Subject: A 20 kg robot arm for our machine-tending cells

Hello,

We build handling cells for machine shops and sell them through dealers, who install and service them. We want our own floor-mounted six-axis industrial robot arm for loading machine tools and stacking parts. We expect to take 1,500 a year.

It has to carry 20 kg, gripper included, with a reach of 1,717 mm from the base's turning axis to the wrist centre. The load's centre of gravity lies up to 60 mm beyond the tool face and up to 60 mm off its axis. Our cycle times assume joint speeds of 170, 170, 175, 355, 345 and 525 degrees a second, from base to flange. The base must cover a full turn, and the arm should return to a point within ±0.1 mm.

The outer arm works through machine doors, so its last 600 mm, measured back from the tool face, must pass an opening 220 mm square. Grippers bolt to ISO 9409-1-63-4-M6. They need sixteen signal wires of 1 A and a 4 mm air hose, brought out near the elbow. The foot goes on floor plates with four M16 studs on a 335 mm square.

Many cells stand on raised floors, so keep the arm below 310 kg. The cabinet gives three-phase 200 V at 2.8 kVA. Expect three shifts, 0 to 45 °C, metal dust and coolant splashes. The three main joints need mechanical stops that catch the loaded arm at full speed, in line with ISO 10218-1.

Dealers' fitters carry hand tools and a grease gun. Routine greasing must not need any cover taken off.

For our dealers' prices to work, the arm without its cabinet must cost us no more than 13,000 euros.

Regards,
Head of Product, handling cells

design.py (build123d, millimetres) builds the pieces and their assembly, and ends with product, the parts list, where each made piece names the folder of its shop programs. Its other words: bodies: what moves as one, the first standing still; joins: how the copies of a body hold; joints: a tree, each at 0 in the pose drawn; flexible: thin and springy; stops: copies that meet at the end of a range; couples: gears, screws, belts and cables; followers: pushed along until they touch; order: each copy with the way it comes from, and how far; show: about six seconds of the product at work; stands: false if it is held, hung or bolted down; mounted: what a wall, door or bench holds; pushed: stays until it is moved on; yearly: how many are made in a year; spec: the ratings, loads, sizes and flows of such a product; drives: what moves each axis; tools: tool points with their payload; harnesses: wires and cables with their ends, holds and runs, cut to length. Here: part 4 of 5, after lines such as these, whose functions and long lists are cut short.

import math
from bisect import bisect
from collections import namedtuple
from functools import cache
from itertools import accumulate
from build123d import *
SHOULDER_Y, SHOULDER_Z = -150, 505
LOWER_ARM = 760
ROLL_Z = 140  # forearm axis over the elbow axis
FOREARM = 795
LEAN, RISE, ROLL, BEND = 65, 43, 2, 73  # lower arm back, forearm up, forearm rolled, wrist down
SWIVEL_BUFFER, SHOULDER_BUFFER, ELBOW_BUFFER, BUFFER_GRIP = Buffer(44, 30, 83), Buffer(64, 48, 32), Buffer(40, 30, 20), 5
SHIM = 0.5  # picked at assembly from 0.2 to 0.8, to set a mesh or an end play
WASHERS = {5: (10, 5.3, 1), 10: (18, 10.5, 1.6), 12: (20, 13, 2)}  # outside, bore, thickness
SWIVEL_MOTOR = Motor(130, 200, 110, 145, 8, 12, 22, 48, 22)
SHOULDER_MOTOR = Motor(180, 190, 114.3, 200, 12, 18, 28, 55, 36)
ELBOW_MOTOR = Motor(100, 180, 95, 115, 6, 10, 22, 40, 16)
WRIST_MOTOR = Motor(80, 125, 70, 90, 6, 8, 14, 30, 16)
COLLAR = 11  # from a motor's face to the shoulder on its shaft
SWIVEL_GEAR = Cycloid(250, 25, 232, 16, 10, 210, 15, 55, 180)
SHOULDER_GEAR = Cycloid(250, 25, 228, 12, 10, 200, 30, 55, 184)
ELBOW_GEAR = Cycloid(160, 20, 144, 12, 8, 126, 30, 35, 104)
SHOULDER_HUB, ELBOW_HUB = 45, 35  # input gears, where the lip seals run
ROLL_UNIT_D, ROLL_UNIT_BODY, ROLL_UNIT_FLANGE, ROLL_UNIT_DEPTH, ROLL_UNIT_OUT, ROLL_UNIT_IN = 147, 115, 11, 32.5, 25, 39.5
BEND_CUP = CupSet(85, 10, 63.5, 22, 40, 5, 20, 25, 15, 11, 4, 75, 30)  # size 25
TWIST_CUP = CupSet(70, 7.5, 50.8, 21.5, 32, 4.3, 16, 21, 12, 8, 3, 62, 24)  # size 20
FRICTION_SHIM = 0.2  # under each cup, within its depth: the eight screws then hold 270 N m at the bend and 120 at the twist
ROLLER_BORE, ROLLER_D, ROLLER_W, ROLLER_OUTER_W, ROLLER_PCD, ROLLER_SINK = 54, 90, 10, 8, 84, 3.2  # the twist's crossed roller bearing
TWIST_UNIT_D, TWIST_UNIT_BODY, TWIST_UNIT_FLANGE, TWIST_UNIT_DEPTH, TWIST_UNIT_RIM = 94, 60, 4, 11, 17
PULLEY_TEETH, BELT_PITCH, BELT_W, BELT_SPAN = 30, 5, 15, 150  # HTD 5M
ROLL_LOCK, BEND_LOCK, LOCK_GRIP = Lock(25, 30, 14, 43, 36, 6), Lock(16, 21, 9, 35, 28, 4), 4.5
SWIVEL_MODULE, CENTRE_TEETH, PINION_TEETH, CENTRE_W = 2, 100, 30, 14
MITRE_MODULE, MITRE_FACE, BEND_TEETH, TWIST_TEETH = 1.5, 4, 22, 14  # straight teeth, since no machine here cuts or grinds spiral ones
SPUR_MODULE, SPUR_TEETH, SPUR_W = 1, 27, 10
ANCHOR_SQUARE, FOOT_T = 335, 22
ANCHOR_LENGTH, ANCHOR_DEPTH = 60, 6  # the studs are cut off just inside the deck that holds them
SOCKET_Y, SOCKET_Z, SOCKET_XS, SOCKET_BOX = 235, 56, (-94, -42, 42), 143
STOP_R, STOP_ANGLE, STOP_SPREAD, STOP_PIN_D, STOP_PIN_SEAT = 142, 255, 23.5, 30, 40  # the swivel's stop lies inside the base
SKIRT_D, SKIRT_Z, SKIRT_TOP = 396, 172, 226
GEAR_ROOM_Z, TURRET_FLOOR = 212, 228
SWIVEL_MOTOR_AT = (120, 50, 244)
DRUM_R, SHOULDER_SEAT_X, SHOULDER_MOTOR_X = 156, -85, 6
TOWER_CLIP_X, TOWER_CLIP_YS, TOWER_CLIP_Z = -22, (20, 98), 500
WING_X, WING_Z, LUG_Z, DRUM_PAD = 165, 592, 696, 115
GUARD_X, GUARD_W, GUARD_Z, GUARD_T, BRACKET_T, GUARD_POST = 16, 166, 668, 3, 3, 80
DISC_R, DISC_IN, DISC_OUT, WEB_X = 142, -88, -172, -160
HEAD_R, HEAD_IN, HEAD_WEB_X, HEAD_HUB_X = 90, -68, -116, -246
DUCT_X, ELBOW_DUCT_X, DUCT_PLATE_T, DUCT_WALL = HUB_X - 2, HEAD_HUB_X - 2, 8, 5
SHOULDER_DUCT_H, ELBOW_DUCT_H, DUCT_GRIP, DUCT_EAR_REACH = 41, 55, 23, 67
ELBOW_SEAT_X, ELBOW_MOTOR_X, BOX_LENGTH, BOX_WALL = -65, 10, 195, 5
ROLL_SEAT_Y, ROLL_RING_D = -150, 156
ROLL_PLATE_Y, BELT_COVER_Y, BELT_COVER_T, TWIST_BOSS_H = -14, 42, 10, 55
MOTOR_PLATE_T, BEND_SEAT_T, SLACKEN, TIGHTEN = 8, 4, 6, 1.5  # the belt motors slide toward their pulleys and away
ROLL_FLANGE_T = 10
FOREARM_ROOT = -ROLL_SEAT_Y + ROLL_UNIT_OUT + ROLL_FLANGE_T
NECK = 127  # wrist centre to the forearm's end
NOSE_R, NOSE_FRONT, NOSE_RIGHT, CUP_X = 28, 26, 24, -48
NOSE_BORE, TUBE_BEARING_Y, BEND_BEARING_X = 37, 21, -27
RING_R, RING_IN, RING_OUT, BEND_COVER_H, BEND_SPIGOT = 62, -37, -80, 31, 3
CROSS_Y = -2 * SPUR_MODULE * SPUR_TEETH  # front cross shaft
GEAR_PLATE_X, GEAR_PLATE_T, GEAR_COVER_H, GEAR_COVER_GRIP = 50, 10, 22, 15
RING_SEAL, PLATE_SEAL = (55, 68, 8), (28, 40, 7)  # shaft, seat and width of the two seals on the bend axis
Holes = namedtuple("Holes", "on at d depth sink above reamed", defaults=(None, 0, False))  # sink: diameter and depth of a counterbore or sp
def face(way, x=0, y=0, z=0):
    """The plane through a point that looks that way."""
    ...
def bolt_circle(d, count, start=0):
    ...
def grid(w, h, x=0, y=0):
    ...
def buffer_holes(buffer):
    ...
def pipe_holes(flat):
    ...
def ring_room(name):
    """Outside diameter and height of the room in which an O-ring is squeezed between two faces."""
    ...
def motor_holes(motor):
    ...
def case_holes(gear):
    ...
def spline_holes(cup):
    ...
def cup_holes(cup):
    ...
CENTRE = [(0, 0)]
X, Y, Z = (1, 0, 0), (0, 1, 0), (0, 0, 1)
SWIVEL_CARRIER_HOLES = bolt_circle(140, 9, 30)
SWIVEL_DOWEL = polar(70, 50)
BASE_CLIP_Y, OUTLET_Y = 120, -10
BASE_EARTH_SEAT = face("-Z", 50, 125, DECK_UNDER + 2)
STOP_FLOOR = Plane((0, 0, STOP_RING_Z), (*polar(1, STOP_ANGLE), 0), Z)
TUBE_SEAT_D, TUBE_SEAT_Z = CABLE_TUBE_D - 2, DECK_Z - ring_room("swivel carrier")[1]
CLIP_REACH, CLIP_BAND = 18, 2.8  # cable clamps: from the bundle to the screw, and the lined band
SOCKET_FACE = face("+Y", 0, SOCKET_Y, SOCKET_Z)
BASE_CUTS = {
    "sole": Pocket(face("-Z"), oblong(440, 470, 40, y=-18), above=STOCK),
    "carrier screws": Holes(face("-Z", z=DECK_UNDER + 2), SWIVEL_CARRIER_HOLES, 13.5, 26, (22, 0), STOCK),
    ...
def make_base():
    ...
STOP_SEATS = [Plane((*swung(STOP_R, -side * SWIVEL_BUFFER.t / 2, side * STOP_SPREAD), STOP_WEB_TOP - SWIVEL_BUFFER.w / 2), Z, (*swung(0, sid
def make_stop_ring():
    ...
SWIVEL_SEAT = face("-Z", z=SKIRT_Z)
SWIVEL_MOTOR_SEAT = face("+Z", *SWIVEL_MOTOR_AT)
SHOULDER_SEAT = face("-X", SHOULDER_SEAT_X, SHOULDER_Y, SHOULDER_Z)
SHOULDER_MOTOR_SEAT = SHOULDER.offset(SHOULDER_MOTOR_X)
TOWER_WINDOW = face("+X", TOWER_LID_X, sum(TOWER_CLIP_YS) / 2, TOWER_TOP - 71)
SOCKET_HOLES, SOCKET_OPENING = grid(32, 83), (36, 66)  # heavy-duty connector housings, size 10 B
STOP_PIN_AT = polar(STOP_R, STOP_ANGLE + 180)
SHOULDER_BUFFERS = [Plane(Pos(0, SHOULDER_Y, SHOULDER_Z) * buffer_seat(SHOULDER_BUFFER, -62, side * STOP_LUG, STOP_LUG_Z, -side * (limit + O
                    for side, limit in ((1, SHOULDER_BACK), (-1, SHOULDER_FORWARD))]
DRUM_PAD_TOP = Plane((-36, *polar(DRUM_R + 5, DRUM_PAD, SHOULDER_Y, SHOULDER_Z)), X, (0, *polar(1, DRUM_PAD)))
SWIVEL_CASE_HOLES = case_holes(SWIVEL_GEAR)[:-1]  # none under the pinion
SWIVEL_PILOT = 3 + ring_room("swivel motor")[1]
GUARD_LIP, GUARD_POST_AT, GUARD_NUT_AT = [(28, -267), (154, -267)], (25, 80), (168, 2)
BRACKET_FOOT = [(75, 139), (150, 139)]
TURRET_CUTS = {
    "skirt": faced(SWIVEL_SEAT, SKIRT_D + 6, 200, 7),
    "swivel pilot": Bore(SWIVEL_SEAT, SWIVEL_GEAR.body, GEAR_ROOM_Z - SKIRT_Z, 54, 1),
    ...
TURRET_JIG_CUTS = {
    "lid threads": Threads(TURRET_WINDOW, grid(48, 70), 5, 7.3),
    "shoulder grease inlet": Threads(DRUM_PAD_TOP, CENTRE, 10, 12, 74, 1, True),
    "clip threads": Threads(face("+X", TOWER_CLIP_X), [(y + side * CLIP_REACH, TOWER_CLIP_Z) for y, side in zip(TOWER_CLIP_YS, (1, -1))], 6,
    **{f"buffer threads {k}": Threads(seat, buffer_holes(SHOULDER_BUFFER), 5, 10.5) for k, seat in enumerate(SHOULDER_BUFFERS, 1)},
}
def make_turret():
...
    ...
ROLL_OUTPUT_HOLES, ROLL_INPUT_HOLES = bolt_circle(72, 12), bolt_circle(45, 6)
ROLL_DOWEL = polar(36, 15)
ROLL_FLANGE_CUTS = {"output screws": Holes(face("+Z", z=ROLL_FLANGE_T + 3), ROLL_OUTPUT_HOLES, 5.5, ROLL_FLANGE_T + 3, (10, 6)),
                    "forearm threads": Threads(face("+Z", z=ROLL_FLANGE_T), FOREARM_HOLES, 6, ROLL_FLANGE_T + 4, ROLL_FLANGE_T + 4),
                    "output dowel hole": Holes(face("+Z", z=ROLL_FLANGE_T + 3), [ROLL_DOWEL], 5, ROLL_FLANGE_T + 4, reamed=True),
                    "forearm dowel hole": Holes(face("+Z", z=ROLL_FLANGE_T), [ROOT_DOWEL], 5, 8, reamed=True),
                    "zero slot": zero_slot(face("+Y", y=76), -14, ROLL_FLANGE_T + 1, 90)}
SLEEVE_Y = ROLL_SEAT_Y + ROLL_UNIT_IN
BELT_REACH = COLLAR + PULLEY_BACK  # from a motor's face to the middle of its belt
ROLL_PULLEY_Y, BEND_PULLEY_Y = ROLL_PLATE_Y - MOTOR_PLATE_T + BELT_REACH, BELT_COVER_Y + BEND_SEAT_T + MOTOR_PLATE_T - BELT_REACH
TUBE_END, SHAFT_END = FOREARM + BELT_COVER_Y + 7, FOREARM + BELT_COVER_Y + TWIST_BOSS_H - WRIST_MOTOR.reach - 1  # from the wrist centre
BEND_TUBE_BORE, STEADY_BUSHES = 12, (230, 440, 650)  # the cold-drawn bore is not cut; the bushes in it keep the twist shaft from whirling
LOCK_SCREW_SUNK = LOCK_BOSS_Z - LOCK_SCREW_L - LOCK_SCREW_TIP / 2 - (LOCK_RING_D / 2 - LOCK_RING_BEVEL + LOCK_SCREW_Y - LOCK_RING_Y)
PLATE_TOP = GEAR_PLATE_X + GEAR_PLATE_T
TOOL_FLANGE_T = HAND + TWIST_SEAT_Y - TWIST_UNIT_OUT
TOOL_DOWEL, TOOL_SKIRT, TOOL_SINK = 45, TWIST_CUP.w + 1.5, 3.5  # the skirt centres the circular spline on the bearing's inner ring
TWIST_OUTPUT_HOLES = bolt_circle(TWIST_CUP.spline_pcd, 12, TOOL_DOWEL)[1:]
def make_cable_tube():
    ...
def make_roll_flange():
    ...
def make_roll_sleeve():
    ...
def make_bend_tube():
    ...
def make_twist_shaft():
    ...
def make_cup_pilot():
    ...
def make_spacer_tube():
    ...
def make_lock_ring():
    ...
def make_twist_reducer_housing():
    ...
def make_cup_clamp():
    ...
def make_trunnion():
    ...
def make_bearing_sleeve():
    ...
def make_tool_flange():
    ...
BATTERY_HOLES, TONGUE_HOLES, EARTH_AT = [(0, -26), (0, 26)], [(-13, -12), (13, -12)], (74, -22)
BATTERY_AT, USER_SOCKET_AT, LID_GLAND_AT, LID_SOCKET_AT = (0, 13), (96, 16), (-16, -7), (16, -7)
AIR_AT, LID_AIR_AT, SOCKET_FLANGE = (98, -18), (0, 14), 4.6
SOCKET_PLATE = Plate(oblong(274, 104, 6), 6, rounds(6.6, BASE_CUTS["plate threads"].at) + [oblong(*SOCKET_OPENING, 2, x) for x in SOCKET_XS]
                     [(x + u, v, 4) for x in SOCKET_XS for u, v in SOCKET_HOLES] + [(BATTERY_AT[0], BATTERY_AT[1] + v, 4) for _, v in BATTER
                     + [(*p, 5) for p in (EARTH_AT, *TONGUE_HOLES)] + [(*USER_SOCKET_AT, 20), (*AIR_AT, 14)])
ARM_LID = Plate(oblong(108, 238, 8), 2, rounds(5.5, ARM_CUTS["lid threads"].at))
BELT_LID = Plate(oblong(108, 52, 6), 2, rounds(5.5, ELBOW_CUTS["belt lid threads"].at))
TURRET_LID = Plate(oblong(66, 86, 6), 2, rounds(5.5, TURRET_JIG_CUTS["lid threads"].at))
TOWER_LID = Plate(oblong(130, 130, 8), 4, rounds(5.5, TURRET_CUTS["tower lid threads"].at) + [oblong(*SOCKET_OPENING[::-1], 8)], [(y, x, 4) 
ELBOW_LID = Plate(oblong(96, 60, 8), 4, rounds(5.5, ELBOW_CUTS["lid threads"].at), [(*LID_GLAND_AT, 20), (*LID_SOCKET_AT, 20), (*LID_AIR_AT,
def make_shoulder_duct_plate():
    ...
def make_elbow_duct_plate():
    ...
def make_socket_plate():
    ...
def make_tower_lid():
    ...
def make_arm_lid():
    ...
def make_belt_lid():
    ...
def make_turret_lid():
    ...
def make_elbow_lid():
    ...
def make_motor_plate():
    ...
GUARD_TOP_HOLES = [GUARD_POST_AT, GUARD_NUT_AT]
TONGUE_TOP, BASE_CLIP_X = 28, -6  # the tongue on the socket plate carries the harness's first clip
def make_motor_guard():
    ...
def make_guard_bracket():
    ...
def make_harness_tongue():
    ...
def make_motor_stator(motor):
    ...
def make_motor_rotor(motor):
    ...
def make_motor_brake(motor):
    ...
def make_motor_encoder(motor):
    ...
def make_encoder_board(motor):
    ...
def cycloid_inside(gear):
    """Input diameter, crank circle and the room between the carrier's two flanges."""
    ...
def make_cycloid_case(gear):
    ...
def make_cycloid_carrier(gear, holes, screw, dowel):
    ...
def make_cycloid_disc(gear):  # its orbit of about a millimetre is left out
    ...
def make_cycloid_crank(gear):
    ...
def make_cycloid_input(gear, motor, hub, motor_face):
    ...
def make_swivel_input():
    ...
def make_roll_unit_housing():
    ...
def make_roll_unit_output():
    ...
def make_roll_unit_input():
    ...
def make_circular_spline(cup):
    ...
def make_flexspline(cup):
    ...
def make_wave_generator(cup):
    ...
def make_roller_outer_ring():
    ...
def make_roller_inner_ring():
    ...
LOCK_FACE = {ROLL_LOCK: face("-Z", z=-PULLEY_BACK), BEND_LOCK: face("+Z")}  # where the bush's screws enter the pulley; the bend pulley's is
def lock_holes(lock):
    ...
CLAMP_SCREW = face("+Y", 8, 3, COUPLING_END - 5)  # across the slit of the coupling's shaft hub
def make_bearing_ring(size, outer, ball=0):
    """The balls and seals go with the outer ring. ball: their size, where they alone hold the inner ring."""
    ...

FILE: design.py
# ---------------------------------------------------------------- places and order of assembly
SOLE = Pos(0, 0, ANCHOR_DEPTH)
ARM = SOLE * Pos(0, SHOULDER_Y, SHOULDER_Z) * Rot(-LEAN, 0, 0)
ELBOW = ARM * Pos(0, 0, LOWER_ARM) * Rot(LEAN - RISE, 0, 0)
FORE = ELBOW * Pos(0, -FOREARM, ROLL_Z) * Rot(0, -ROLL, 0)
WRIST = FORE * Rot(BEND, 0, 0)
FLIP = Rot(180, 0, 0)
DOWN = (0, 0, -1)
PLACES, BODIES, JOINS, SCREWS = {}, {"base": []}, [], {}


def on(frame, plane, z=0, turn=0, at=(0, 0)):
    return frame * plane.location * Pos(*at, z) * Rot(0, 0, turn)


def point(frame, *p):
    return [round(v, 4) for v in (frame * Pos(*(p or (0, 0, 0)))).position]


def way(frame, v=Z):
    return [round(c, 7) for c in (frame * Pos(*v)).position - frame.position]


def fit(piece, link, *places):
    """Enters copies of a piece on a link, and gives their names."""
    names = [f"{piece}-{len(PLACES.get(piece, [])) + k + 1}" for k in range(len(places))]
    PLACES.setdefault(piece, []).extend(places)
    BODIES.setdefault(link, []).extend(names)
    return names


def put(piece, link, *places, side=Z, travel=40, **joins):
    """The step that brings copies in from that side of their own frame. joins: press, glue, clamp or snap, and the copy that takes them."""
    names = fit(piece, link, *places)
    JOINS.extend([name, other, kind] for name in names for kind, other in joins.items() if other)
    return {"put": names, "from": way(places[0], side), "travel": travel}


def screws(d, length, link, place, points, grip, clear=5):
    name = f"Cap screw M{d}x{length}"
    SCREWS[name] = (d, length)
    return put(name, link, *[place * Pos(*p, grip) for p in points], travel=length + clear)


def washered(d, length, link, place, points, grip):
    t = WASHERS[d][2]
    return [put(f"Washer {d}", link, *[place * Pos(*p, grip) for p in points], travel=10), screws(d, length, link, place, points, grip + t)]


def face_seal(name, link, floor):
    """An O-ring that is laid on the floor of its room."""
    return put(f"{name.capitalize()} O-ring", link, floor * Pos(0, 0, ring_room(name)[1] / 2), travel=20)


Seat = namedtuple("Seat", "link copy join", defaults=("press",))


def bearing(size, place, inner, outer, side=Z, travel=20):
    """inner and outer: the link that each ring is on, and the copy that holds it; None where it slides."""
    rings = [put(f"Bearing {size} {name} ring", seat.link, place, side=side, travel=travel, **{seat.join: seat.copy}) for name, seat in (("inner", Seat(*inner)), ("outer", Seat(*outer)))]
    return {**rings[0], "put": rings[0]["put"] + rings[1]["put"]}


def dowels(piece, link, frame, holes, owner, sunk=8):
    """A pilot or a round dowel centres the joint. The last hole takes a diamond pin, with its lands square to the line between the two."""
    (x0, y0), (x, y) = (CENTRE + holes.at)[-2:]
    return [*(put("Dowel pin", link, on(frame, holes.on, -sunk, at=p), travel=20, press=owner) for p in holes.at[:-1]),
            put(piece, link, on(frame, holes.on, -sunk, math.degrees(math.atan2(y - y0, x - x0)), (x, y)), travel=20, press=owner)]


def buffers(axis, buffer, link, frame, seats):
    return [step for seat in seats for step in (put(f"{axis} buffer", link, on(frame, seat), travel=15), screws(5, 14, link, on(frame, seat), buffer_holes(buffer), BUFFER_GRIP, buffer.t))]


def wrist_nipple(frame, port):
    return put("Wrist nipple", "wrist", on(frame, port.on), travel=12)


def wrist_plug(link, frame, port):
    return put("Wrist plug", link, on(frame, port.on, -0.5), travel=12)


def group(name, place, side, travel, *inside, **more):
    return [{"group": name, "steps": list(inside)}, {"put": [f"@{name}"], "from": way(place, side), "travel": travel, **more}]


def motor(name, link, rotor, place, turn=0):
    fixed = [copy for part in ("stator", "brake", "encoder", "encoder board") for copy in fit(f"{name} motor {part}", link, place)]
    return {"put": fixed + fit(f"{name} motor rotor", rotor, place * Rot(0, 0, turn))}


def motor_screws(size, length, link, place):
    return screws(size.screw, length, link, place * FLIP, motor_holes(size), size.flange)


def cycloid(name, gear, case_link, case, link, carrier):
    _, circle, low, high = cycloid_inside(gear)
    discs = [carrier * Pos(0, 0, z) for z in (low + 8.5, (low + high) / 2 + 4)]
    return (fit(f"{name} reducer case", case_link, case) + fit(f"{name} reducer carrier", link, carrier) + fit(f"{name} reducer disc", link, *discs)
            + fit(f"{name} reducer crank", link, *[carrier * Pos(*p) for p in bolt_circle(circle, 3)]))


def duct_clip(place, duct):
    return place * Pos(*duct.clip, DUCT_PLATE_T) * Rot(0, 0, duct.heading - 90)


def close_clip(link, place):
    return screws(6, 8, link, place, [(CLIP_REACH, 0)], 2)


SWIVEL_UNIT, SHOULDER_UNIT, ELBOW_UNIT = on(SOLE, SWIVEL_SEAT), on(SOLE, SHOULDER_SEAT), on(ELBOW, ELBOW_SEAT)

MESH = math.degrees(math.atan2(SWIVEL_MOTOR_AT[1], SWIVEL_MOTOR_AT[0]))
PINION_TURN = MESH + 180 / PINION_TEETH
CENTRE_GEAR_AT = SOLE * Pos(0, 0, SKIRT_Z + 22) * Rot(0, 0, MESH)
PINION_AT = on(SOLE, SWIVEL_MOTOR_SEAT, -COLLAR - 40, PINION_TURN)
PLATE_AT = {"roll": on(ELBOW, ROLL_PLATE_SEAT), "bend": on(on(ELBOW, BELT_COVER_SEAT), BEND_PLATE_SEAT)}
MOTOR_AT = {"swivel": on(SOLE, SWIVEL_MOTOR_SEAT, 0, -90) * FLIP, "shoulder": on(SOLE, SHOULDER_MOTOR_SEAT) * FLIP, "elbow": on(ELBOW, ELBOW_MOTOR_SEAT, 0, -90) * FLIP,
            "roll": on(PLATE_AT["roll"], Plane.XY, MOTOR_PLATE_T, 90) * FLIP, "bend": on(PLATE_AT["bend"], Plane.XY, MOTOR_PLATE_T, -90) * FLIP,
            "twist": on(on(ELBOW, BELT_COVER_SEAT), TWIST_MOTOR_SEAT, 0, 90) * FLIP}
ROLL_UNIT, ROLL_OUTPUT = on(ELBOW, ROLL_SEAT), on(FORE, face("-Y", y=FOREARM + ROLL_SEAT_Y))
ROLL_AXIS, BACKWARD, FORWARD = on(ELBOW, face("+Y", z=ROLL_Z)), on(FORE, face("+Y")), on(FORE, face("-Y"))
FOREARM_AT, BELT_COVER, MOTOR_BOX = FORWARD * Pos(0, 0, FOREARM_ROOT - FOREARM), on(ELBOW, BELT_COVER_SEAT), on(ELBOW, ELBOW_MOTOR_SEAT)
LEFT, RIGHT = on(FORE, face("-X")), on(FORE, face("+X"))
BEND_SHAFT_AT = RIGHT * Rot(0, 0, 180 / BEND_TEETH)
SPLINE_AT = on(WRIST, BEND_COVER_SEAT, -BEND_CUP.w)
GEAR_PLATE, TWIST_UNIT = on(WRIST, GEAR_PLATE_SEAT), on(WRIST, TWIST_SEAT)
REAR, IDLE, FRONT = (on(WRIST, face("+X", y=CROSS_Y * k / 2), 0, 180) for k in range(3))
TWIST_INPUT, TWIST_OUTPUT = TWIST_UNIT * Rot(0, 0, 180 / TWIST_TEETH), TWIST_UNIT * Rot(0, 0, TOOL_DOWEL)
SHOULDER_DUCT_AT, ELBOW_DUCT_AT = on(SOLE, face("-X", DUCT_X, SHOULDER_Y, SHOULDER_Z)), on(ELBOW, face("-X", ELBOW_DUCT_X))
SOCKETS, LID = on(SOLE, SOCKET_FACE, SOCKET_PLATE.t), on(ELBOW, ELBOW_WINDOW, ELBOW_LID.t)
BASE_CLIP, ELBOW_CLIP = SOLE * Pos(BASE_CLIP_X, BASE_CLIP_Y, TONGUE_TOP), on(ELBOW, ELBOW_CLIP_SEAT)
SHOULDER_DUCT_CLIP, ELBOW_DUCT_CLIP = duct_clip(SHOULDER_DUCT_AT, SHOULDER_DUCT), duct_clip(ELBOW_DUCT_AT, ELBOW_DUCT)
LOWER_CLIP, UPPER_CLIP = (on(ARM, seat) for seat in ARM_CLIP_SEATS)
PLATE_EARTH, BASE_EARTH, ARM_EARTH = on(SOLE, SOCKET_FACE, at=EARTH_AT) * FLIP, on(SOLE, BASE_EARTH_SEAT), LOWER_CLIP * Pos(*ARM_EARTH_AT)
RISING_CLIP, FALLING_CLIP = (on(SOLE, face("+X", TOWER_CLIP_X, y, TOWER_CLIP_Z), 0, turn) for y, turn in zip(TOWER_CLIP_YS, (0, 180)))
ENTRY, GROMMET = on(SOLE, TOWER_WINDOW, TOWER_LID.t, 90), on(MOTOR_BOX, BOX_NOTCH)
TIE_MOUNTS = {axis: on(MOTOR_AT[axis], face("+X", WRIST_MOTOR.square / 2, y, -21)) for axis, y in (("roll", 14), ("bend", -14), ("twist", 14))}
SHAFT_MITRE_AT, COUPLING_AT = FORWARD * Rot(0, 0, 180 / TWIST_TEETH + BEND), MOTOR_AT["twist"] * Rot(0, 0, 90 + ROLL)
ANCHORS = [SOLE * Pos(*p, FOOT_T) for p in grid(ANCHOR_SQUARE, ANCHOR_SQUARE)]


def end_screw(link, place):
    return [put("End washer 3", link, place, travel=10), screws(3, 8, link, place, CENTRE, 1.5)]


def cross_shaft(link, place, housing, number):
    """A cross shaft with its two bearings, in its housing."""
    shaft = (link, f"Cross shaft-{number}")
    return [bearing("688", place * Pos(0, 0, 14), shaft, housing, DOWN), bearing("688", place * Pos(0, 0, PLATE_TOP - 5), shaft, housing),
            put("Shim 8", link, place * Pos(0, 0, 14 - SHIM), side=DOWN, travel=10), put("Cross shaft", link, place * FLIP, travel=70)]


def spur_gear(link, place):
    return [put("Shim 8", link, place * Pos(0, 0, PLATE_TOP), travel=20), put("Key 2x8", link, place * Pos(0, 0, -CROSS_SHAFT_CUTS["key seat"].z), side=X, travel=4),
            put("Spur gear", link, place * Pos(0, 0, SPUR_X), travel=20), *end_screw(link, place * Pos(0, 0, SPUR_X + SPUR_W))]


def keyless_pulley(axis, link, place, lock, shaft):
    """The screws draw the slit bush into the pulley's cone, which closes it on the shaft."""
    seat = on(place, LOCK_FACE[lock])
    return [{"put": fit(f"{axis} pulley", link, place), "from": way(seat), "travel": 60}, put(f"{axis} taper bush", link, seat, travel=60, clamp=shaft),
            screws(3, 12, link, seat, lock_holes(lock), LOCK_GRIP)]


def input_screw(link, place):
    return [put("Sealing ring 8", link, place * Pos(0, 0, -22)), screws(8, 30, link, place, CENTRE, -21)]


def belt_motor(axis, length):
    """A motor on its slotted plate, which is drawn outward to tighten the belt."""
    place, rotor = MOTOR_AT[axis], f"{axis} rotor"
    return [*group(f"{axis} motor", place, DOWN, 60,
                   motor("Wrist", "elbow", rotor, place),
                   put("Motor plate", "elbow", PLATE_AT[axis], side=DOWN),
                   motor_screws(WRIST_MOTOR, 14, "elbow", place),
                   put(f"{axis.capitalize()} motor pulley", rotor, place * Pos(0, 0, BELT_REACH)),
                   put("Set screw", rotor, on(place, face("-X", z=BELT_REACH), 13))),
            *washered(5, length, "elbow", PLATE_AT[axis], PLATE_SCREWS, MOTOR_PLATE_T)]


def earth_stud(link, place, length):
    return [put("Earth lock washer", link, place, travel=10), put(f"Earth screw {length}", link, place * Pos(0, 0, 1.2), travel=15)]


def duct_steps(name, link, place, duct):
    return [*group(f"{name.lower()} duct plate", place, Z, 40, put(f"{name} duct plate", link, place), put("Edge guard", link, place, travel=15, snap=f"{name} duct plate-1")),
            screws(6, 20, link, place * Pos(*duct.pipe), pipe_holes(duct.flat), DUCT_PLATE_T)]


def lid_steps(name, link, frame, threads, plate, length, slide=0):
    """slide: how far the lid comes from the side, where something stands in front of it."""
    seat = on(frame, threads.on)
    step = {"put": fit(name, link, seat), "path": [way(seat, (0, 0, 20)), way(seat, (slide, 0, 0))]} if slide else put(name, link, seat)
    return [step, screws(5, length, link, seat, threads.at, plate.t)]


def duct_cover_steps(name, link, place, duct):
    return [put(f"{name} duct cover", link, place * Pos(0, 0, DUCT_PLATE_T), travel=70), screws(5, 30, link, place, duct_screws(duct), DUCT_PLATE_T + DUCT_GRIP)]


# Every screw but the earth screws goes in with thread locker, and the two rings on the wrist housing's journal with retaining compound; the trunnion, the gear plate and its cover, the crossed roller bearing
# and the tool flange go on with liquid gasket; the ball bearings are sealed on both sides and have C3 play; a stepped mandrel sets the steady bushes to depth: none of this is drawn
ORDER = [
    # swivel: the turret lies on its back, and the base is bolted on from below
    put("Turret", "turret", SOLE),
    put("Lip seal 58", "turret", SOLE * Pos(0, 0, GEAR_ROOM_Z + 8) * FLIP, travel=60, press="Turret-1"),
    put("Stop pin", "turret", SOLE * Pos(*STOP_PIN_AT, SKIRT_Z) * Rot(0, 0, STOP_ANGLE + 180), side=DOWN, travel=50, press="Turret-1"),
    *group("swivel reducer", SWIVEL_UNIT, Z, 60,
           {"put": cycloid("Swivel", SWIVEL_GEAR, "turret", SWIVEL_UNIT, "base", SWIVEL_UNIT) + fit("Swivel reducer input", "centre gear", SWIVEL_UNIT * Rot(0, 0, -MESH))},
           put("Swivel case O-ring", "turret", SWIVEL_UNIT * Pos(0, 0, -5), side=DOWN),
           put("Centre gear", "centre gear", CENTRE_GEAR_AT),
           bearing("6812", CENTRE_GEAR_AT * Pos(0, 0, CENTRE_W - 10), ("base", None), ("centre gear", "Centre gear-1")),
           screws(5, 14, "centre gear", CENTRE_GEAR_AT, SLEEVE_HOLES, CENTRE_GEAR_GRIP)),
    screws(10, 40, "turret", SWIVEL_UNIT, SWIVEL_CASE_HOLES, SWIVEL_GEAR.thick),
    *group("base", SOLE, DOWN, 150,
           put("Base", "base", SOLE),
           put("Cable tube", "base", SOLE, travel=100, press="Base-1"),
           *dowels("Carrier dowel", "base", SOLE, BASE_CUTS["dowel hole"], "Base-1", 10),
           *group("stop ring", SOLE, Z, 130,
                  put("Stop ring", "stop ring", on(SOLE, STOP_FLOOR)),
                  *buffers("Swivel", SWIVEL_BUFFER, "stop ring", on(SOLE, STOP_FLOOR), STOP_SEATS)),
           face_seal("swivel carrier", "base", SOLE * Pos(0, 0, TUBE_SEAT_Z))),
    screws(12, 35, "base", on(SOLE, BASE_CUTS["carrier screws"].on), SWIVEL_CARRIER_HOLES, 0),
    put("Grease plug", "base", on(SOLE, BASE_CUTS["grease outlet"].on, -1.5)),
    face_seal("swivel motor", "turret", on(SOLE, SWIVEL_MOTOR_SEAT, -SWIVEL_PILOT)),
    *group("swivel motor", MOTOR_AT["swivel"], DOWN, 80,
           motor("Swivel", "turret", "swivel rotor", MOTOR_AT["swivel"], -90 - PINION_TURN),
           put("Swivel pinion", "swivel rotor", PINION_AT, side=DOWN, travel=50),
           put("End washer 8", "swivel rotor", PINION_AT * FLIP),
           screws(8, 25, "swivel rotor", PINION_AT * FLIP, CENTRE, 4)),
    motor_screws(SWIVEL_MOTOR, 25, "turret", MOTOR_AT["swivel"]),
    put("Grease nipple", "turret", on(SOLE, TURRET_CUTS["swivel grease inlet"].on), travel=15),
    put("Grease plug", "turret", on(SOLE, DRUM_PAD_TOP, -1.5), travel=15),  # a nipple takes its place for greasing
    # shoulder
    put("Lip seal 45", "turret", MOTOR_AT["shoulder"] * Pos(0, 0, 12), side=DOWN, press="Turret-1"),
    *group("shoulder reducer", SHOULDER_UNIT, Z, 50,
           {"put": cycloid("Shoulder", SHOULDER_GEAR, "turret", SHOULDER_UNIT, "lower arm", on(ARM, face("-X", SHOULDER_SEAT_X)))},
           put("Shoulder case O-ring", "turret", SHOULDER_UNIT * Pos(0, 0, -5), side=DOWN)),
    screws(10, 40, "turret", SHOULDER_UNIT, case_holes(SHOULDER_GEAR), SHOULDER_GEAR.thick),
    *group("shoulder motor", MOTOR_AT["shoulder"], DOWN, 250,
           motor("Shoulder", "turret", "shoulder rotor", MOTOR_AT["shoulder"], 180),
           put("Shoulder reducer input", "shoulder rotor", SHOULDER_UNIT, travel=60),
           *input_screw("shoulder rotor", SHOULDER_UNIT)),
    motor_screws(SHOULDER_MOTOR, 35, "turret", MOTOR_AT["shoulder"]),
    *buffers("Shoulder", SHOULDER_BUFFER, "turret", SOLE, SHOULDER_BUFFERS),
    *group("lower arm", ARM, (-1, 0, 0), 90,
           put("Lower arm", "lower arm", ARM),
           *[step for end in ("shoulder", "elbow") for step in dowels("Carrier dowel", "lower arm", ARM, ARM_CUTS[f"{end} dowel hole"], "Lower arm-1", 10)],
           *[face_seal(f"{end} carrier", "lower arm", on(ARM, ARM_CUTS[f"{end} ring room"].on, -ring_room(f"{end} carrier")[1])) for end in ("shoulder", "elbow")]),
    *washered(12, 35, "lower arm", on(ARM, face("-X", WEB_X)), SHOULDER_CARRIER_HOLES, 0),
    put("Neck cap", "lower arm", on(ARM, face("-X", ARM_NECK_X), -0.5, at=NECK_SCREW), press="Lower arm-1"),
    # elbow, built on the bench
    *group("elbow", ELBOW, X, 60,
           put("Elbow housing", "elbow", ELBOW),
           put("Lip seal 35", "elbow", MOTOR_AT["elbow"] * Pos(0, 0, 12), side=DOWN, press="Elbow housing-1"),
           *group("elbow reducer", ELBOW_UNIT, Z, 50,
                  {"put": cycloid("Elbow", ELBOW_GEAR, "elbow", ELBOW_UNIT, "lower arm", on(ARM, face("-X", ELBOW_SEAT_X, 0, LOWER_ARM)))},
                  put("Elbow case O-ring", "elbow", ELBOW_UNIT * Pos(0, 0, -5), side=DOWN)),
           screws(8, 35, "elbow", ELBOW_UNIT, case_holes(ELBOW_GEAR), ELBOW_GEAR.thick),
           *group("elbow motor", MOTOR_AT["elbow"], DOWN, 240,
                  motor("Elbow", "elbow", "elbow rotor", MOTOR_AT["elbow"], 90),
                  put("Elbow reducer input", "elbow rotor", ELBOW_UNIT, travel=50),
                  *input_screw("elbow rotor", ELBOW_UNIT)),
           motor_screws(ELBOW_MOTOR, 20, "elbow", MOTOR_AT["elbow"]),
           put("Grease nipple", "elbow", on(ELBOW, ELBOW_CUTS["grease inlet"].on), travel=15),
           *buffers("Elbow", ELBOW_BUFFER, "elbow", ELBOW, ELBOW_BUFFERS),
           bearing("6806", ROLL_AXIS * Pos(0, 0, -20), ("roll input", "Roll sleeve-1"), ("elbow", "Elbow housing-1", "glue"), travel=70),
           *group("roll unit", ROLL_UNIT, Z, 180,
                  {"put": fit("Roll reducer housing", "elbow", ROLL_UNIT) + fit("Roll reducer output", "forearm", ROLL_OUTPUT) + fit("Roll reducer input", "roll input", ROLL_UNIT)},
                  *group("roll sleeve", ROLL_AXIS, Z, 20,
                         put("Roll sleeve", "roll input", ROLL_AXIS),
                         # the bend tube slides through it, and is kept from whirling; its rings are one solid
                         put("Bearing 6803", "roll input", ROLL_AXIS * Pos(0, 0, SLEEVE_Y - 3), side=DOWN, travel=20, press="Roll sleeve-1")),
                  screws(4, 12, "roll input", ROLL_AXIS, ROLL_INPUT_HOLES, SLEEVE_Y + 6)),
           screws(5, 20, "elbow", ROLL_UNIT, ROLL_UNIT_HOLES, ROLL_UNIT_FLANGE),
           *belt_motor("roll", 20),
           put("Roll belt", "elbow", ROLL_AXIS * Pos(-BELT_SPAN, 0, ROLL_PULLEY_Y), travel=60),
           *keyless_pulley("Roll", "roll input", ROLL_AXIS * Pos(0, 0, ROLL_PULLEY_Y) * FLIP, ROLL_LOCK, "Roll sleeve-1")),
    *washered(10, 30, "lower arm", on(ARM, face("-X", HEAD_WEB_X, 0, LOWER_ARM)), ELBOW_CARRIER_HOLES, 0),
    *[put("Grease plug", "lower arm", on(ARM, ARM_JIG_CUTS[f"{end} grease outlet"].on, -1.5)) for end in ("shoulder", "elbow")],
    # forearm and its two shafts
    *dowels("Diamond pin", "forearm", ROLL_OUTPUT, Holes(face("+Z", z=ROLL_UNIT_OUT), [ROLL_DOWEL], 5, 10), "Roll reducer output-1"),
    put("Roll flange", "forearm", ROLL_OUTPUT * Pos(0, 0, ROLL_UNIT_OUT)),
    screws(5, 16, "forearm", ROLL_OUTPUT, ROLL_OUTPUT_HOLES, ROLL_UNIT_OUT + ROLL_FLANGE_T - 3),
    *dowels("Diamond pin", "forearm", ROLL_OUTPUT * Pos(0, 0, ROLL_UNIT_OUT), ROLL_FLANGE_CUTS["forearm dowel hole"], "Roll flange-1"),
    put("Forearm", "forearm", FOREARM_AT),
    screws(6, 20, "forearm", FOREARM_AT, FOREARM_HOLES, 10),
    *dowels("Diamond pin", "forearm", FOREARM_AT, FOREARM_CUTS["wrist dowel hole"], "Forearm-1"),
    put("Wrist housing", "forearm", FORE, side=(0, -1, 0)),
    screws(5, 20, "forearm", FORWARD, NECK_HOLES, 8 - NECK),
    *[wrist_plug("forearm", FORE, port) for port in NOSE_PORTS.values()],
    put("Bend shaft", "bend shaft", BEND_SHAFT_AT, travel=130),
    *group("bend tube", FORWARD, Z, 900,
           put("Bend tube", "bend tube", BACKWARD),
           *[put("Steady bush", "bend tube", BACKWARD * Pos(0, 0, z), travel=TUBE_END - z + 10, press="Bend tube-1") for z in STEADY_BUSHES],
           put("Tube mitre", "bend tube", FORWARD, press="Bend tube-1"),
           put("Lock ring", "forearm", BACKWARD, travel=850),
           bearing("6804", BACKWARD * Pos(0, 0, TUBE_BEARING_Y), ("bend tube", "Tube mitre-1"), ("forearm", None), travel=850),
           put("Shim 20", "bend tube", BACKWARD * Pos(0, 0, TUBE_BEARING_Y + 7), travel=850),
           put("Circlip 20", "bend tube", BACKWARD * Pos(0, 0, -TUBE_MITRE_CUTS["circlip groove"].z), travel=850, snap="Tube mitre-1"),
           aside={"Bend shaft-1": way(LEFT, (0, 0, 5.9))}),
    *[put("Lock screw", "forearm", on(FORE, thread.on, -LOCK_SCREW_SUNK), travel=12) for thread in LOCK_THREADS.values()],
    *group("twist shaft", FORWARD, Z, 920,
           put("Twist shaft", "twist shaft", SHAFT_MITRE_AT * FLIP),
           put("Shaft mitre", "twist shaft", SHAFT_MITRE_AT, glue="Twist shaft-1"),
           bearing("6801", BACKWARD * Pos(0, 0, 15), ("twist shaft", "Shaft mitre-1"), ("bend tube", "Tube mitre-1", "glue"), travel=870),
           put("Spring pin", "twist shaft", on(SHAFT_MITRE_AT, face("+X", -6, 0, -MITRE_PIN)), travel=20, press="Twist shaft-1")),
    put("Nose cap", "forearm", FORWARD * Pos(0, 0, NOSE_FRONT), press="Wrist housing-1"),
    # bend
    put("Shim 15", "forearm", LEFT * Pos(0, 0, -BEND_BEARING_X - SHIM), travel=80),
    bearing("6801", LEFT * Pos(0, 0, -BEND_BEARING_X), ("bend shaft", "Bend shaft-1"), ("forearm", "Wrist housing-1"), travel=80),
    put("Shim 15", "forearm", LEFT * Pos(0, 0, 5 - BEND_BEARING_X), travel=70),
    put("Cup pilot", "forearm", LEFT, travel=70),
    put("Spacer tube", "bend shaft", LEFT, travel=70),
    *group("trunnion", RIGHT, Z, 40, put("Trunnion", "forearm", RIGHT), *cross_shaft("rear shaft", REAR, ("forearm", "Trunnion-1"), 1)),
    screws(4, 12, "forearm", RIGHT, TRUNNION_HOLES, NOSE_RIGHT + 6),
    put("Wear ring", "forearm", LEFT * Pos(0, 0, -RING_IN - RING_SEAL[2]), press="Wrist housing-1"),
    *group("wrist body", LEFT, Z, 150,
           put("Wrist body", "wrist", WRIST),
           bearing("6810", LEFT * Pos(0, 0, 1 - RING_IN), ("forearm", "Wrist housing-1"), ("wrist", "Wrist body-1"), DOWN, 30),
           put("Lip seal 55", "wrist", LEFT * Pos(0, 0, -RING_IN - RING_SEAL[2]), side=DOWN, travel=20, press="Wrist body-1"),
           wrist_nipple(WRIST, WRIST_PORTS["bend inlet"]),
           wrist_nipple(WRIST, WRIST_PORTS["twist inlet"]),
           wrist_plug("wrist", WRIST, WRIST_PORTS["twist outlet"])),
    put("Bend friction shim", "forearm", LEFT * Pos(0, 0, -CUP_X), travel=60),
    {"put": fit("Bend reducer flexspline", "forearm", LEFT * Pos(0, 0, -WAVE_X)) + fit("Bend reducer circular spline", "wrist", SPLINE_AT), "from": way(LEFT), "travel": 60},
    screws(4, 16, "forearm", LEFT, cup_holes(BEND_CUP), BEND_CUP.boss + FRICTION_SHIM - CUP_X),
    screws(4, 20, "wrist", SPLINE_AT, spline_holes(BEND_CUP), BEND_CUP.w),
    put("Key 4x10", "bend shaft", BEND_SHAFT_AT * Pos(0, 0, BEND_SHAFT_CUTS["key seat"].z), side=X, travel=8),
    put("Bend reducer wave generator", "bend shaft", BEND_SHAFT_AT * FLIP * Pos(0, 0, -WAVE_X)),
    put("Spacer 8", "bend shaft", SPLINE_AT * Pos(0, 0, BEND_CUP.hub)),
    bearing("608", on(WRIST, BEND_COVER_SEAT, 7), ("bend shaft", None), ("wrist", None)),
    *end_screw("bend shaft", LEFT * Pos(0, 0, -BEND_STACK_X)),
    face_seal("bend cover", "wrist", on(WRIST, BEND_COVER_SEAT, -COVER_PILOT)),
    put("Bend cover", "wrist", on(WRIST, BEND_COVER_SEAT, -BEND_SPIGOT)),
    screws(4, 16, "wrist", on(WRIST, BEND_COVER_SEAT), BEND_COVER_HOLES, 8),
    wrist_plug("wrist", on(WRIST, BEND_COVER_SEAT, -BEND_SPIGOT), BEND_COVER_CUTS["grease outlet"]),
    # twist
    face_seal("bearing sleeve", "wrist", FRONT * Pos(0, 0, GEAR_PLATE_X - COLLAR_SEAT)),
    *group("front shaft", FRONT, Z, 60, put("Bearing sleeve", "wrist", FRONT), *cross_shaft("front shaft", FRONT, ("wrist", "Bearing sleeve-1"), 2)),
    *dowels("Diamond pin", "wrist", WRIST, WRIST_BODY_CUTS["dowel holes"], "Wrist body-1"),
    *group("gear plate", GEAR_PLATE, Z, 40,
           put("Gear plate", "wrist", GEAR_PLATE),
           put("Shim 30", "wrist", GEAR_PLATE * Pos(0, 0, 7), side=DOWN, travel=20),
           bearing("6805", GEAR_PLATE, ("forearm", "Trunnion-1"), ("wrist", "Gear plate-1"), DOWN),
           put("Lip seal 28", "wrist", GEAR_PLATE * Pos(0, 0, -PLATE_SEAL[2]), side=DOWN, travel=20, press="Gear plate-1")),
    screws(5, 16, "wrist", GEAR_PLATE, GEAR_PLATE_HOLES, GEAR_PLATE_T - GEAR_PLATE_CUTS["own screw holes"].sink[1]),
    *spur_gear("rear shaft", REAR),
    *spur_gear("front shaft", FRONT),
    put("Spacer 5", "wrist", IDLE * Pos(0, 0, PLATE_TOP)),
    *group("idler", IDLE, Z, 20, put("Idler gear", "idler", IDLE * Pos(0, 0, PLATE_TOP + 1.5)),
           bearing("625", IDLE * Pos(0, 0, PLATE_TOP + 1.5), ("wrist", None), ("idler", "Idler gear-1"), DOWN)),
    put("Spacer 5", "wrist", IDLE * Pos(0, 0, PLATE_TOP + 6.5)),
    put("Shoulder screw", "wrist", IDLE * Pos(0, 0, PLATE_TOP - 2), travel=25),
    put("Gear cover", "wrist", GEAR_PLATE * Pos(0, 0, GEAR_PLATE_T)),
    screws(5, 35, "wrist", GEAR_PLATE, GEAR_CASE_HOLES, GEAR_PLATE_T + GEAR_COVER_GRIP),
    screws(5, 25, "wrist", GEAR_PLATE, GEAR_COVER_HOLES, GEAR_PLATE_T + GEAR_COVER_GRIP),
    wrist_nipple(GEAR_PLATE * Pos(0, 0, GEAR_PLATE_T), GEAR_COVER_PORTS["inlet"]),
    wrist_plug("wrist", GEAR_PLATE * Pos(0, 0, GEAR_PLATE_T), GEAR_COVER_PORTS["outlet"]),
    face_seal("twist unit", "wrist", TWIST_UNIT * Pos(0, 0, -TWIST_RING_ROOM)),

    *group("twist unit", TWIST_UNIT, Z, 40,
           put("Twist reducer housing", "wrist", TWIST_UNIT),
           {"put": fit("Roller bearing outer ring", "wrist", TWIST_UNIT * Pos(0, 0, TWIST_UNIT_FLANGE)) + fit("Roller bearing inner ring", "flange", TWIST_OUTPUT * Pos(0, 0, TWIST_UNIT_FLANGE)),
            "from": way(TWIST_UNIT), "travel": 30},
           screws(3, 8, "wrist", TWIST_UNIT, TWIST_FLAT_HOLES, TWIST_UNIT_FLANGE + ROLLER_OUTER_W - ROLLER_SINK, 15),
           put("Twist friction shim", "wrist", TWIST_UNIT * Pos(0, 0, TWIST_CUP_Z)),
           {"put": fit("Twist reducer flexspline", "wrist", TWIST_UNIT * Pos(0, 0, TWIST_SPLINE_Z)) + fit("Twist reducer circular spline", "flange", TWIST_OUTPUT * Pos(0, 0, TWIST_SPLINE_Z)),
            "from": way(TWIST_UNIT), "travel": 40},
           put("Cup clamp", "wrist", TWIST_UNIT * Pos(0, 0, CUP_CLAMP_Z)),
           *group("twist pinion", TWIST_INPUT, DOWN, 45,
                  put("Twist pinion", "twist input", TWIST_INPUT * Pos(0, 0, TWIST_APEX) * FLIP),
                  put("Shim 8", "twist input", TWIST_INPUT * Pos(0, 0, PINION_BEARINGS[0] - SHIM)),
                  bearing("688", TWIST_INPUT * Pos(0, 0, PINION_BEARINGS[0]), ("twist input", "Twist pinion-1"), ("wrist", "Twist reducer housing-1"), travel=40)),
           screws(3, 16, "wrist", TWIST_UNIT, cup_holes(TWIST_CUP), CUP_CLAMP_Z + CUP_CLAMP_T, 25),
           bearing("688", TWIST_INPUT * Pos(0, 0, PINION_BEARINGS[1]), ("twist input", "Twist pinion-1"), ("wrist", "Cup clamp-1"), travel=30),
           put("Pinion spacer", "twist input", TWIST_INPUT * Pos(0, 0, PINION_BEARINGS[1] + 5)),
           put("Shim 8", "twist input", TWIST_INPUT * Pos(0, 0, TWIST_UNIT_OUT - TWIST_CUP.hub - SHIM)),
           put("Key 2x8", "twist input", TWIST_INPUT * Pos(0, 0, TWIST_UNIT_OUT - TWIST_CUP.hub / 2), side=X, travel=4),
           put("Twist reducer wave generator", "twist input", TWIST_INPUT * Pos(0, 0, TWIST_UNIT_OUT) * FLIP, side=DOWN),
           put("Circlip 8", "twist input", TWIST_INPUT * Pos(0, 0, TWIST_UNIT_OUT), travel=10, snap="Twist pinion-1")),
    screws(3, 16, "wrist", TWIST_UNIT, TWIST_UNIT_HOLES, TWIST_UNIT_FLANGE + ROLLER_OUTER_W - ROLLER_SINK, 15),
    put("Tool flange", "flange", TWIST_UNIT * Pos(0, 0, TWIST_UNIT_OUT)),
    screws(3, 20, "flange", TWIST_UNIT, TWIST_OUTPUT_HOLES, TWIST_UNIT_OUT + TOOL_FLANGE_T - TOOL_SINK),
    # the rear of the elbow
    *keyless_pulley("Bend", "bend tube", BACKWARD * Pos(0, 0, FOREARM + BEND_PULLEY_Y), BEND_LOCK, "Bend tube-1"),
    bearing("6902", BELT_COVER, ("bend tube", "Bend tube-1", "glue"), ("elbow", None), travel=40),
    put("Bend belt", "elbow", ROLL_AXIS * Pos(-BELT_SPAN, 0, BEND_PULLEY_Y), travel=60),
    put("Coupling hub", "twist shaft", COUPLING_AT, side=DOWN, clamp="Twist shaft-1"),
    screws(3, 10, "twist shaft", on(COUPLING_AT, CLAMP_SCREW), CENTRE, 0),
    *dowels("Diamond pin", "elbow", ELBOW, ELBOW_CUTS["dowel holes"], "Elbow housing-1"),
    put("Belt cover", "elbow", BELT_COVER),
    screws(5, 20, "elbow", BELT_COVER, BELT_COVER_HOLES, BELT_COVER_T),
    *belt_motor("bend", 20),  # through the window the belt is led over the pulley, and both belts are gauged
    *lid_steps("Belt lid", "elbow", ELBOW, ELBOW_CUTS["belt lid threads"], BELT_LID, 10),
    *group("twist motor", MOTOR_AT["twist"], DOWN, 60,
           motor("Wrist", "elbow", "twist shaft", MOTOR_AT["twist"], 90 + ROLL),
           put("Shaft coupling", "twist shaft", COUPLING_AT),
           put("Set screw", "twist shaft", on(COUPLING_AT, face("-X", z=18), 13)),
           put("Coupling spider", "twist shaft", COUPLING_AT)),
    motor_screws(WRIST_MOTOR, 16, "elbow", MOTOR_AT["twist"]),
    # the lower harness comes on its socket plate, and the upper one on the elbow's lid; they are plugged together behind the arm's window
    *duct_steps("Shoulder", "turret", SHOULDER_DUCT_AT, SHOULDER_DUCT),
    *duct_steps("Elbow", "elbow", ELBOW_DUCT_AT, ELBOW_DUCT),
    put("Cable clip 15", "turret", SHOULDER_DUCT_CLIP),
    put("Cable clip 15", "lower arm", LOWER_CLIP, travel=90),
    put("Cable clip 15", "turret", FALLING_CLIP, travel=70),
    put("Cable clip 19", "turret", RISING_CLIP, travel=70),
    *group("socket plate", SOCKETS, Z, 150,
           put("Socket plate", "base", on(SOLE, SOCKET_FACE)),
           put("Base socket", "base", *[SOCKETS * Pos(x, 0) for x in SOCKET_XS]),
           put("Encoder battery", "base", SOCKETS * Pos(*BATTERY_AT)),
           screws(4, 10, "base", SOCKETS, [(x, y) for x, y, d in SOCKET_PLATE.threads if d == 4], SOCKET_FLANGE),
           put("User socket", "base", SOCKETS * Pos(*USER_SOCKET_AT)),
           put("Air union", "base", SOCKETS * Pos(*AIR_AT)),
           put("Harness tongue", "base", SOLE, side=(0, -1, 0)),
           screws(5, 8, "base", on(SOLE, SOCKET_FACE) * FLIP, [(x, -y) for x, y in TONGUE_HOLES], BRACKET_T),
           put("Cable clip 19", "base", BASE_CLIP),
           close_clip("base", BASE_CLIP),
           *earth_stud("base", PLATE_EARTH, 8)),
    *earth_stud("base", BASE_EARTH, 10),
    screws(6, 14, "base", SOCKETS, BASE_CUTS["plate threads"].at, 0),
    close_clip("turret", RISING_CLIP),
    close_clip("turret", FALLING_CLIP),
    *lid_steps("Tower lid", "turret", SOLE, TURRET_CUTS["tower lid threads"], TOWER_LID, 12),
    put("Cable entry", "turret", ENTRY, travel=20),
    screws(4, 12, "turret", ENTRY, SOCKET_HOLES, 8),
    close_clip("turret", SHOULDER_DUCT_CLIP),
    close_clip("lower arm", LOWER_CLIP),
    *earth_stud("lower arm", ARM_EARTH, 10),
    put("Cable clip 15", "lower arm", UPPER_CLIP, travel=90),
    put("Cable clip 15", "elbow", ELBOW_DUCT_CLIP),
    put("Cable clip 12", "elbow", ELBOW_CLIP),
    *[put("Tie mount", "elbow", place, glue=f"Wrist motor stator-{k}") for k, place in enumerate(TIE_MOUNTS.values(), 1)],
    put("Tie rod", "elbow", *[MOTOR_BOX * Pos(*p, BOX_LENGTH + 5) for p in BOX_RODS]),
    put("Box grommet", "elbow", GROMMET),
    *group("elbow lid", LID, Z, 30,
           put("Elbow lid", "elbow", on(ELBOW, ELBOW_WINDOW)),
           put("Cable gland", "elbow", LID * Pos(*LID_GLAND_AT)),
           put("User socket", "elbow", LID * Pos(*LID_SOCKET_AT)),
           put("Air union", "elbow", LID * Pos(*LID_AIR_AT))),
    screws(5, 12, "elbow", LID, ELBOW_CUTS["lid threads"].at, 0),
    close_clip("elbow", ELBOW_CLIP),
    close_clip("elbow", ELBOW_DUCT_CLIP),
    close_clip("lower arm", UPPER_CLIP),
    # covers
    put("Motor box", "elbow", MOTOR_BOX, travel=210),
    put("Dome nut", "elbow", *[MOTOR_BOX * Pos(*p, BOX_LENGTH - 1) for p in BOX_RODS]),
    put("Hole plug", "elbow", on(MOTOR_BOX, BOX_PLUG), snap="Motor box-1"),
    *duct_cover_steps("Shoulder", "turret", SHOULDER_DUCT_AT, SHOULDER_DUCT),
    *duct_cover_steps("Elbow", "elbow", ELBOW_DUCT_AT, ELBOW_DUCT),
    *lid_steps("Arm lid", "lower arm", ARM, ARM_CUTS["lid threads"], ARM_LID, 12, slide=-150),
    *lid_steps("Turret lid", "turret", SOLE, TURRET_JIG_CUTS["lid threads"], TURRET_LID, 8),
    put("Guard bracket", "turret", SOLE, side=X, travel=180),
    screws(6, 12, "turret", SOLE, BRACKET_FOOT, SWIVEL_MOTOR_AT[2] + BRACKET_T),
    put("Guard post", "turret", on(SOLE, TURRET_CUTS["post seat"].on, at=GUARD_POST_AT)),
    put("Motor guard", "turret", SOLE),
    put("Guard screw", "turret", *[SOLE * Pos(*p, WING_Z + GUARD_T) for p in GUARD_LIP], *[SOLE * Pos(*p, GUARD_Z) for p in GUARD_TOP_HOLES], travel=20),
    put("Lock nut", "turret", SOLE * Pos(*GUARD_NUT_AT, GUARD_Z - GUARD_T - BRACKET_T) * FLIP, travel=12),
    # on site
    *[put(f"Anchor {part}", "base", place * Pos(0, 0, z), travel=90) for place in ANCHORS for part, z in (("stud", ANCHOR_LENGTH - ANCHOR_DEPTH - FOOT_T), ("washer", 0), ("nut", 3))],
]


def copies(name, piece):
    return [place * piece for place in PLACES[name]]


if __name__ == "__main__":
    assembly = Compound(children=[
        *copies("Base", make_base()),  # Base
        *copies("Turret", make_turret()),  # Turret
        *copies("Elbow housing", make_elbow_housing()),  # Elbow housing
        *copies("Lower arm", make_lower_arm()),  # Lower arm
        *copies("Motor box", make_motor_box()),  # Motor box
        *copies("Belt cover", make_belt_cover()),  # Belt cover
        *copies("Shoulder duct cover", make_shoulder_duct_cover()),  # Shoulder duct cover
        *copies("Elbow duct cover", make_elbow_duct_cover()),  # Elbow duct cover
        *copies("Forearm", make_forearm()),  # Forearm
        *copies("Wrist housing", make_wrist_housing()),  # Wrist housing
        *copies("Wrist body", make_wrist_body()),  # Wrist body
        *copies("Bend cover", make_bend_cover()),  # Bend cover
        *copies("Gear cover", make_gear_cover()),  # Gear cover
        *copies("Gear plate", make_gear_plate()),  # Gear plate
        *copies("Centre gear", make_centre_gear()),  # Centre gear
        *copies("Swivel pinion", make_swivel_pinion()),  # Swivel pinion
        *copies("Spur gear", make_spur_gear()),  # Spur gear
        *copies("Idler gear", make_idler_gear()),  # Idler gear
        *copies("Tube mitre", make_tube_mitre()),  # Tube mitre
        *copies("Bend shaft", make_bend_shaft()),  # Bend shaft
        *copies("Shaft mitre", make_shaft_mitre()),  # Shaft mitre
        *copies("Cross shaft", make_cross_shaft()),  # Cross shaft
        *copies("Twist pinion", make_twist_pinion()),  # Twist pinion
        *copies("Roll flange", make_roll_flange()),  # Roll flange
        *copies("Trunnion", make_trunnion()),  # Trunnion
        *copies("Tool flange", make_tool_flange()),  # Tool flange
        *copies("Roll sleeve", make_roll_sleeve()),  # Roll sleeve
        *copies("Bearing sleeve", make_bearing_sleeve()),  # Bearing sleeve
        *copies("Cup pilot", make_cup_pilot()),  # Cup pilot
        *copies("Twist shaft", make_twist_shaft()),  # Twist shaft
        *copies("Cable tube", make_cable_tube()),  # Cable tube
        *copies("Bend tube", make_bend_tube()),  # Bend tube
        *copies("Shoulder duct plate", make_shoulder_duct_plate()),  # Shoulder duct plate
        *copies("Elbow duct plate", make_elbow_duct_plate()),  # Elbow duct plate
        *copies("Motor plate", make_motor_plate()),  # Motor plate
        *copies("Stop ring", make_stop_ring()),  # Stop ring
        *copies("Socket plate", make_socket_plate()),  # Socket plate
        *copies("Turret lid", make_turret_lid()),  # Turret lid
        *copies("Elbow lid", make_elbow_lid()),  # Elbow lid
        *copies("Arm lid", make_arm_lid()),  # Arm lid
        *copies("Belt lid", make_belt_lid()),  # Belt lid
        *copies("Motor guard", make_motor_guard()),  # Motor guard
        *copies("Guard bracket", make_guard_bracket()),  # Guard bracket
        *copies("Harness tongue", make_harness_tongue()),  # Harness tongue
        *copies("Spacer tube", make_spacer_tube()),  # Spacer tube
        *copies("Lock ring", make_lock_ring()),  # Lock ring
        *copies("Twist reducer housing", make_twist_reducer_housing()),  # Twist reducer housing
        *copies("Cup clamp", make_cup_clamp()),  # Cup clamp
        *copies("Tower lid", make_tower_lid()),  # Tower lid
        *copies("Swivel motor stator", make_motor_stator(SWIVEL_MOTOR)),  # Swivel motor stator
        *copies("Swivel motor rotor", make_motor_rotor(SWIVEL_MOTOR)),  # Swivel motor rotor
        *copies("Swivel motor brake", make_motor_brake(SWIVEL_MOTOR)),  # Swivel motor brake
        *copies("Swivel motor encoder", make_motor_encoder(SWIVEL_MOTOR)),  # Swivel motor encoder
        *copies("Swivel motor encoder board", make_encoder_board(SWIVEL_MOTOR)),  # Swivel motor encoder board
        *copies("Shoulder motor stator", make_motor_stator(SHOULDER_MOTOR)),  # Shoulder motor stator
        *copies("Shoulder motor rotor", make_motor_rotor(SHOULDER_MOTOR)),  # Shoulder motor rotor
        *copies("Shoulder motor brake", make_motor_brake(SHOULDER_MOTOR)),  # Shoulder motor brake
        *copies("Shoulder motor encoder", make_motor_encoder(SHOULDER_MOTOR)),  # Shoulder motor encoder
        *copies("Shoulder motor encoder board", make_encoder_board(SHOULDER_MOTOR)),  # Shoulder motor encoder board
        *copies("Elbow motor stator", make_motor_stator(ELBOW_MOTOR)),  # Elbow motor stator
        *copies("Elbow motor rotor", make_motor_rotor(ELBOW_MOTOR)),  # Elbow motor rotor
        *copies("Elbow motor brake", make_motor_brake(ELBOW_MOTOR)),  # Elbow motor brake
        *copies("Elbow motor encoder", make_motor_encoder(ELBOW_MOTOR)),  # Elbow motor encoder
        *copies("Elbow motor encoder board", make_encoder_board(ELBOW_MOTOR)),  # Elbow motor encoder board
        *copies("Wrist motor stator", make_motor_stator(WRIST_MOTOR)),  # Wrist motor stator
        *copies("Wrist motor rotor", make_motor_rotor(WRIST_MOTOR)),  # Wrist motor rotor
        *copies("Wrist motor brake", make_motor_brake(WRIST_MOTOR)),  # Wrist motor brake
        *copies("Wrist motor encoder", make_motor_encoder(WRIST_MOTOR)),  # Wrist motor encoder
        *copies("Wrist motor encoder board", make_encoder_board(WRIST_MOTOR)),  # Wrist motor encoder board
        *copies("Swivel reducer case", make_cycloid_case(SWIVEL_GEAR)),  # Swivel reducer case
        *copies("Swivel reducer carrier", make_cycloid_carrier(SWIVEL_GEAR, SWIVEL_CARRIER_HOLES, 12, SWIVEL_DOWEL)),  # Swivel reducer carrier
        *copies("Swivel reducer disc", make_cycloid_disc(SWIVEL_GEAR)),  # Swivel reducer disc
        *copies("Swivel reducer crank", make_cycloid_crank(SWIVEL_GEAR)),  # Swivel reducer crank
        *copies("Swivel reducer input", make_swivel_input()),  # Swivel reducer input
        *copies("Shoulder reducer case", make_cycloid_case(SHOULDER_GEAR)),  # Shoulder reducer case
        *copies("Shoulder reducer carrier", make_cycloid_carrier(SHOULDER_GEAR, SHOULDER_CARRIER_HOLES, 12, SHOULDER_DOWEL)),  # Shoulder reducer carrier
        *copies("Shoulder reducer disc", make_cycloid_disc(SHOULDER_GEAR)),  # Shoulder reducer disc
        *copies("Shoulder reducer crank", make_cycloid_crank(SHOULDER_GEAR)),  # Shoulder reducer crank
        *copies("Shoulder reducer input", make_cycloid_input(SHOULDER_GEAR, SHOULDER_MOTOR, SHOULDER_HUB, SHOULDER_SEAT_X - SHOULDER_MOTOR_X)),  # Shoulder reducer input
        *copies("Elbow reducer case", make_cycloid_case(ELBOW_GEAR)),  # Elbow reducer case
        *copies("Elbow reducer carrier", make_cycloid_carrier(ELBOW_GEAR, ELBOW_CARRIER_HOLES, 10, ELBOW_DOWEL)),  # Elbow reducer carrier
        *copies("Elbow reducer disc", make_cycloid_disc(ELBOW_GEAR)),  # Elbow reducer disc
        *copies("Elbow reducer crank", make_cycloid_crank(ELBOW_GEAR)),  # Elbow reducer crank
        *copies("Elbow reducer input", make_cycloid_input(ELBOW_GEAR, ELBOW_MOTOR, ELBOW_HUB, ELBOW_SEAT_X - ELBOW_MOTOR_X)),  # Elbow reducer input
        *copies("Roll reducer housing", make_roll_unit_housing()),  # Roll reducer housing
        *copies("Roll reducer output", make_roll_unit_output()),  # Roll reducer output
        *copies("Roll reducer input", make_roll_unit_input()),  # Roll reducer input
        *copies("Bend reducer circular spline", make_circular_spline(BEND_CUP)),  # Bend reducer circular spline
        *copies("Bend reducer flexspline", make_flexspline(BEND_CUP)),  # Bend reducer flexspline
        *copies("Bend reducer wave generator", make_wave_generator(BEND_CUP)),  # Bend reducer wave generator
        *copies("Twist reducer circular spline", make_circular_spline(TWIST_CUP)),  # Twist reducer circular spline
        *copies("Twist reducer flexspline", make_flexspline(TWIST_CUP)),  # Twist reducer flexspline
        *copies("Twist reducer wave generator", make_wave_generator(TWIST_CUP)),  # Twist reducer wave generator
        *copies("Roller bearing inner ring", make_roller_inner_ring()),  # Roller bearing inner ring
        *copies("Roller bearing outer ring", make_roller_outer_ring()),  # Roller bearing outer ring
        *copies("Bearing 625 inner ring", make_bearing_ring("625", False)),  # Bearing 625 inner ring
        *copies("Bearing 625 outer ring", make_bearing_ring("625", True)),  # Bearing 625 outer ring
        *copies("Bearing 688 inner ring", make_bearing_ring("688", False)),  # Bearing 688 inner ring
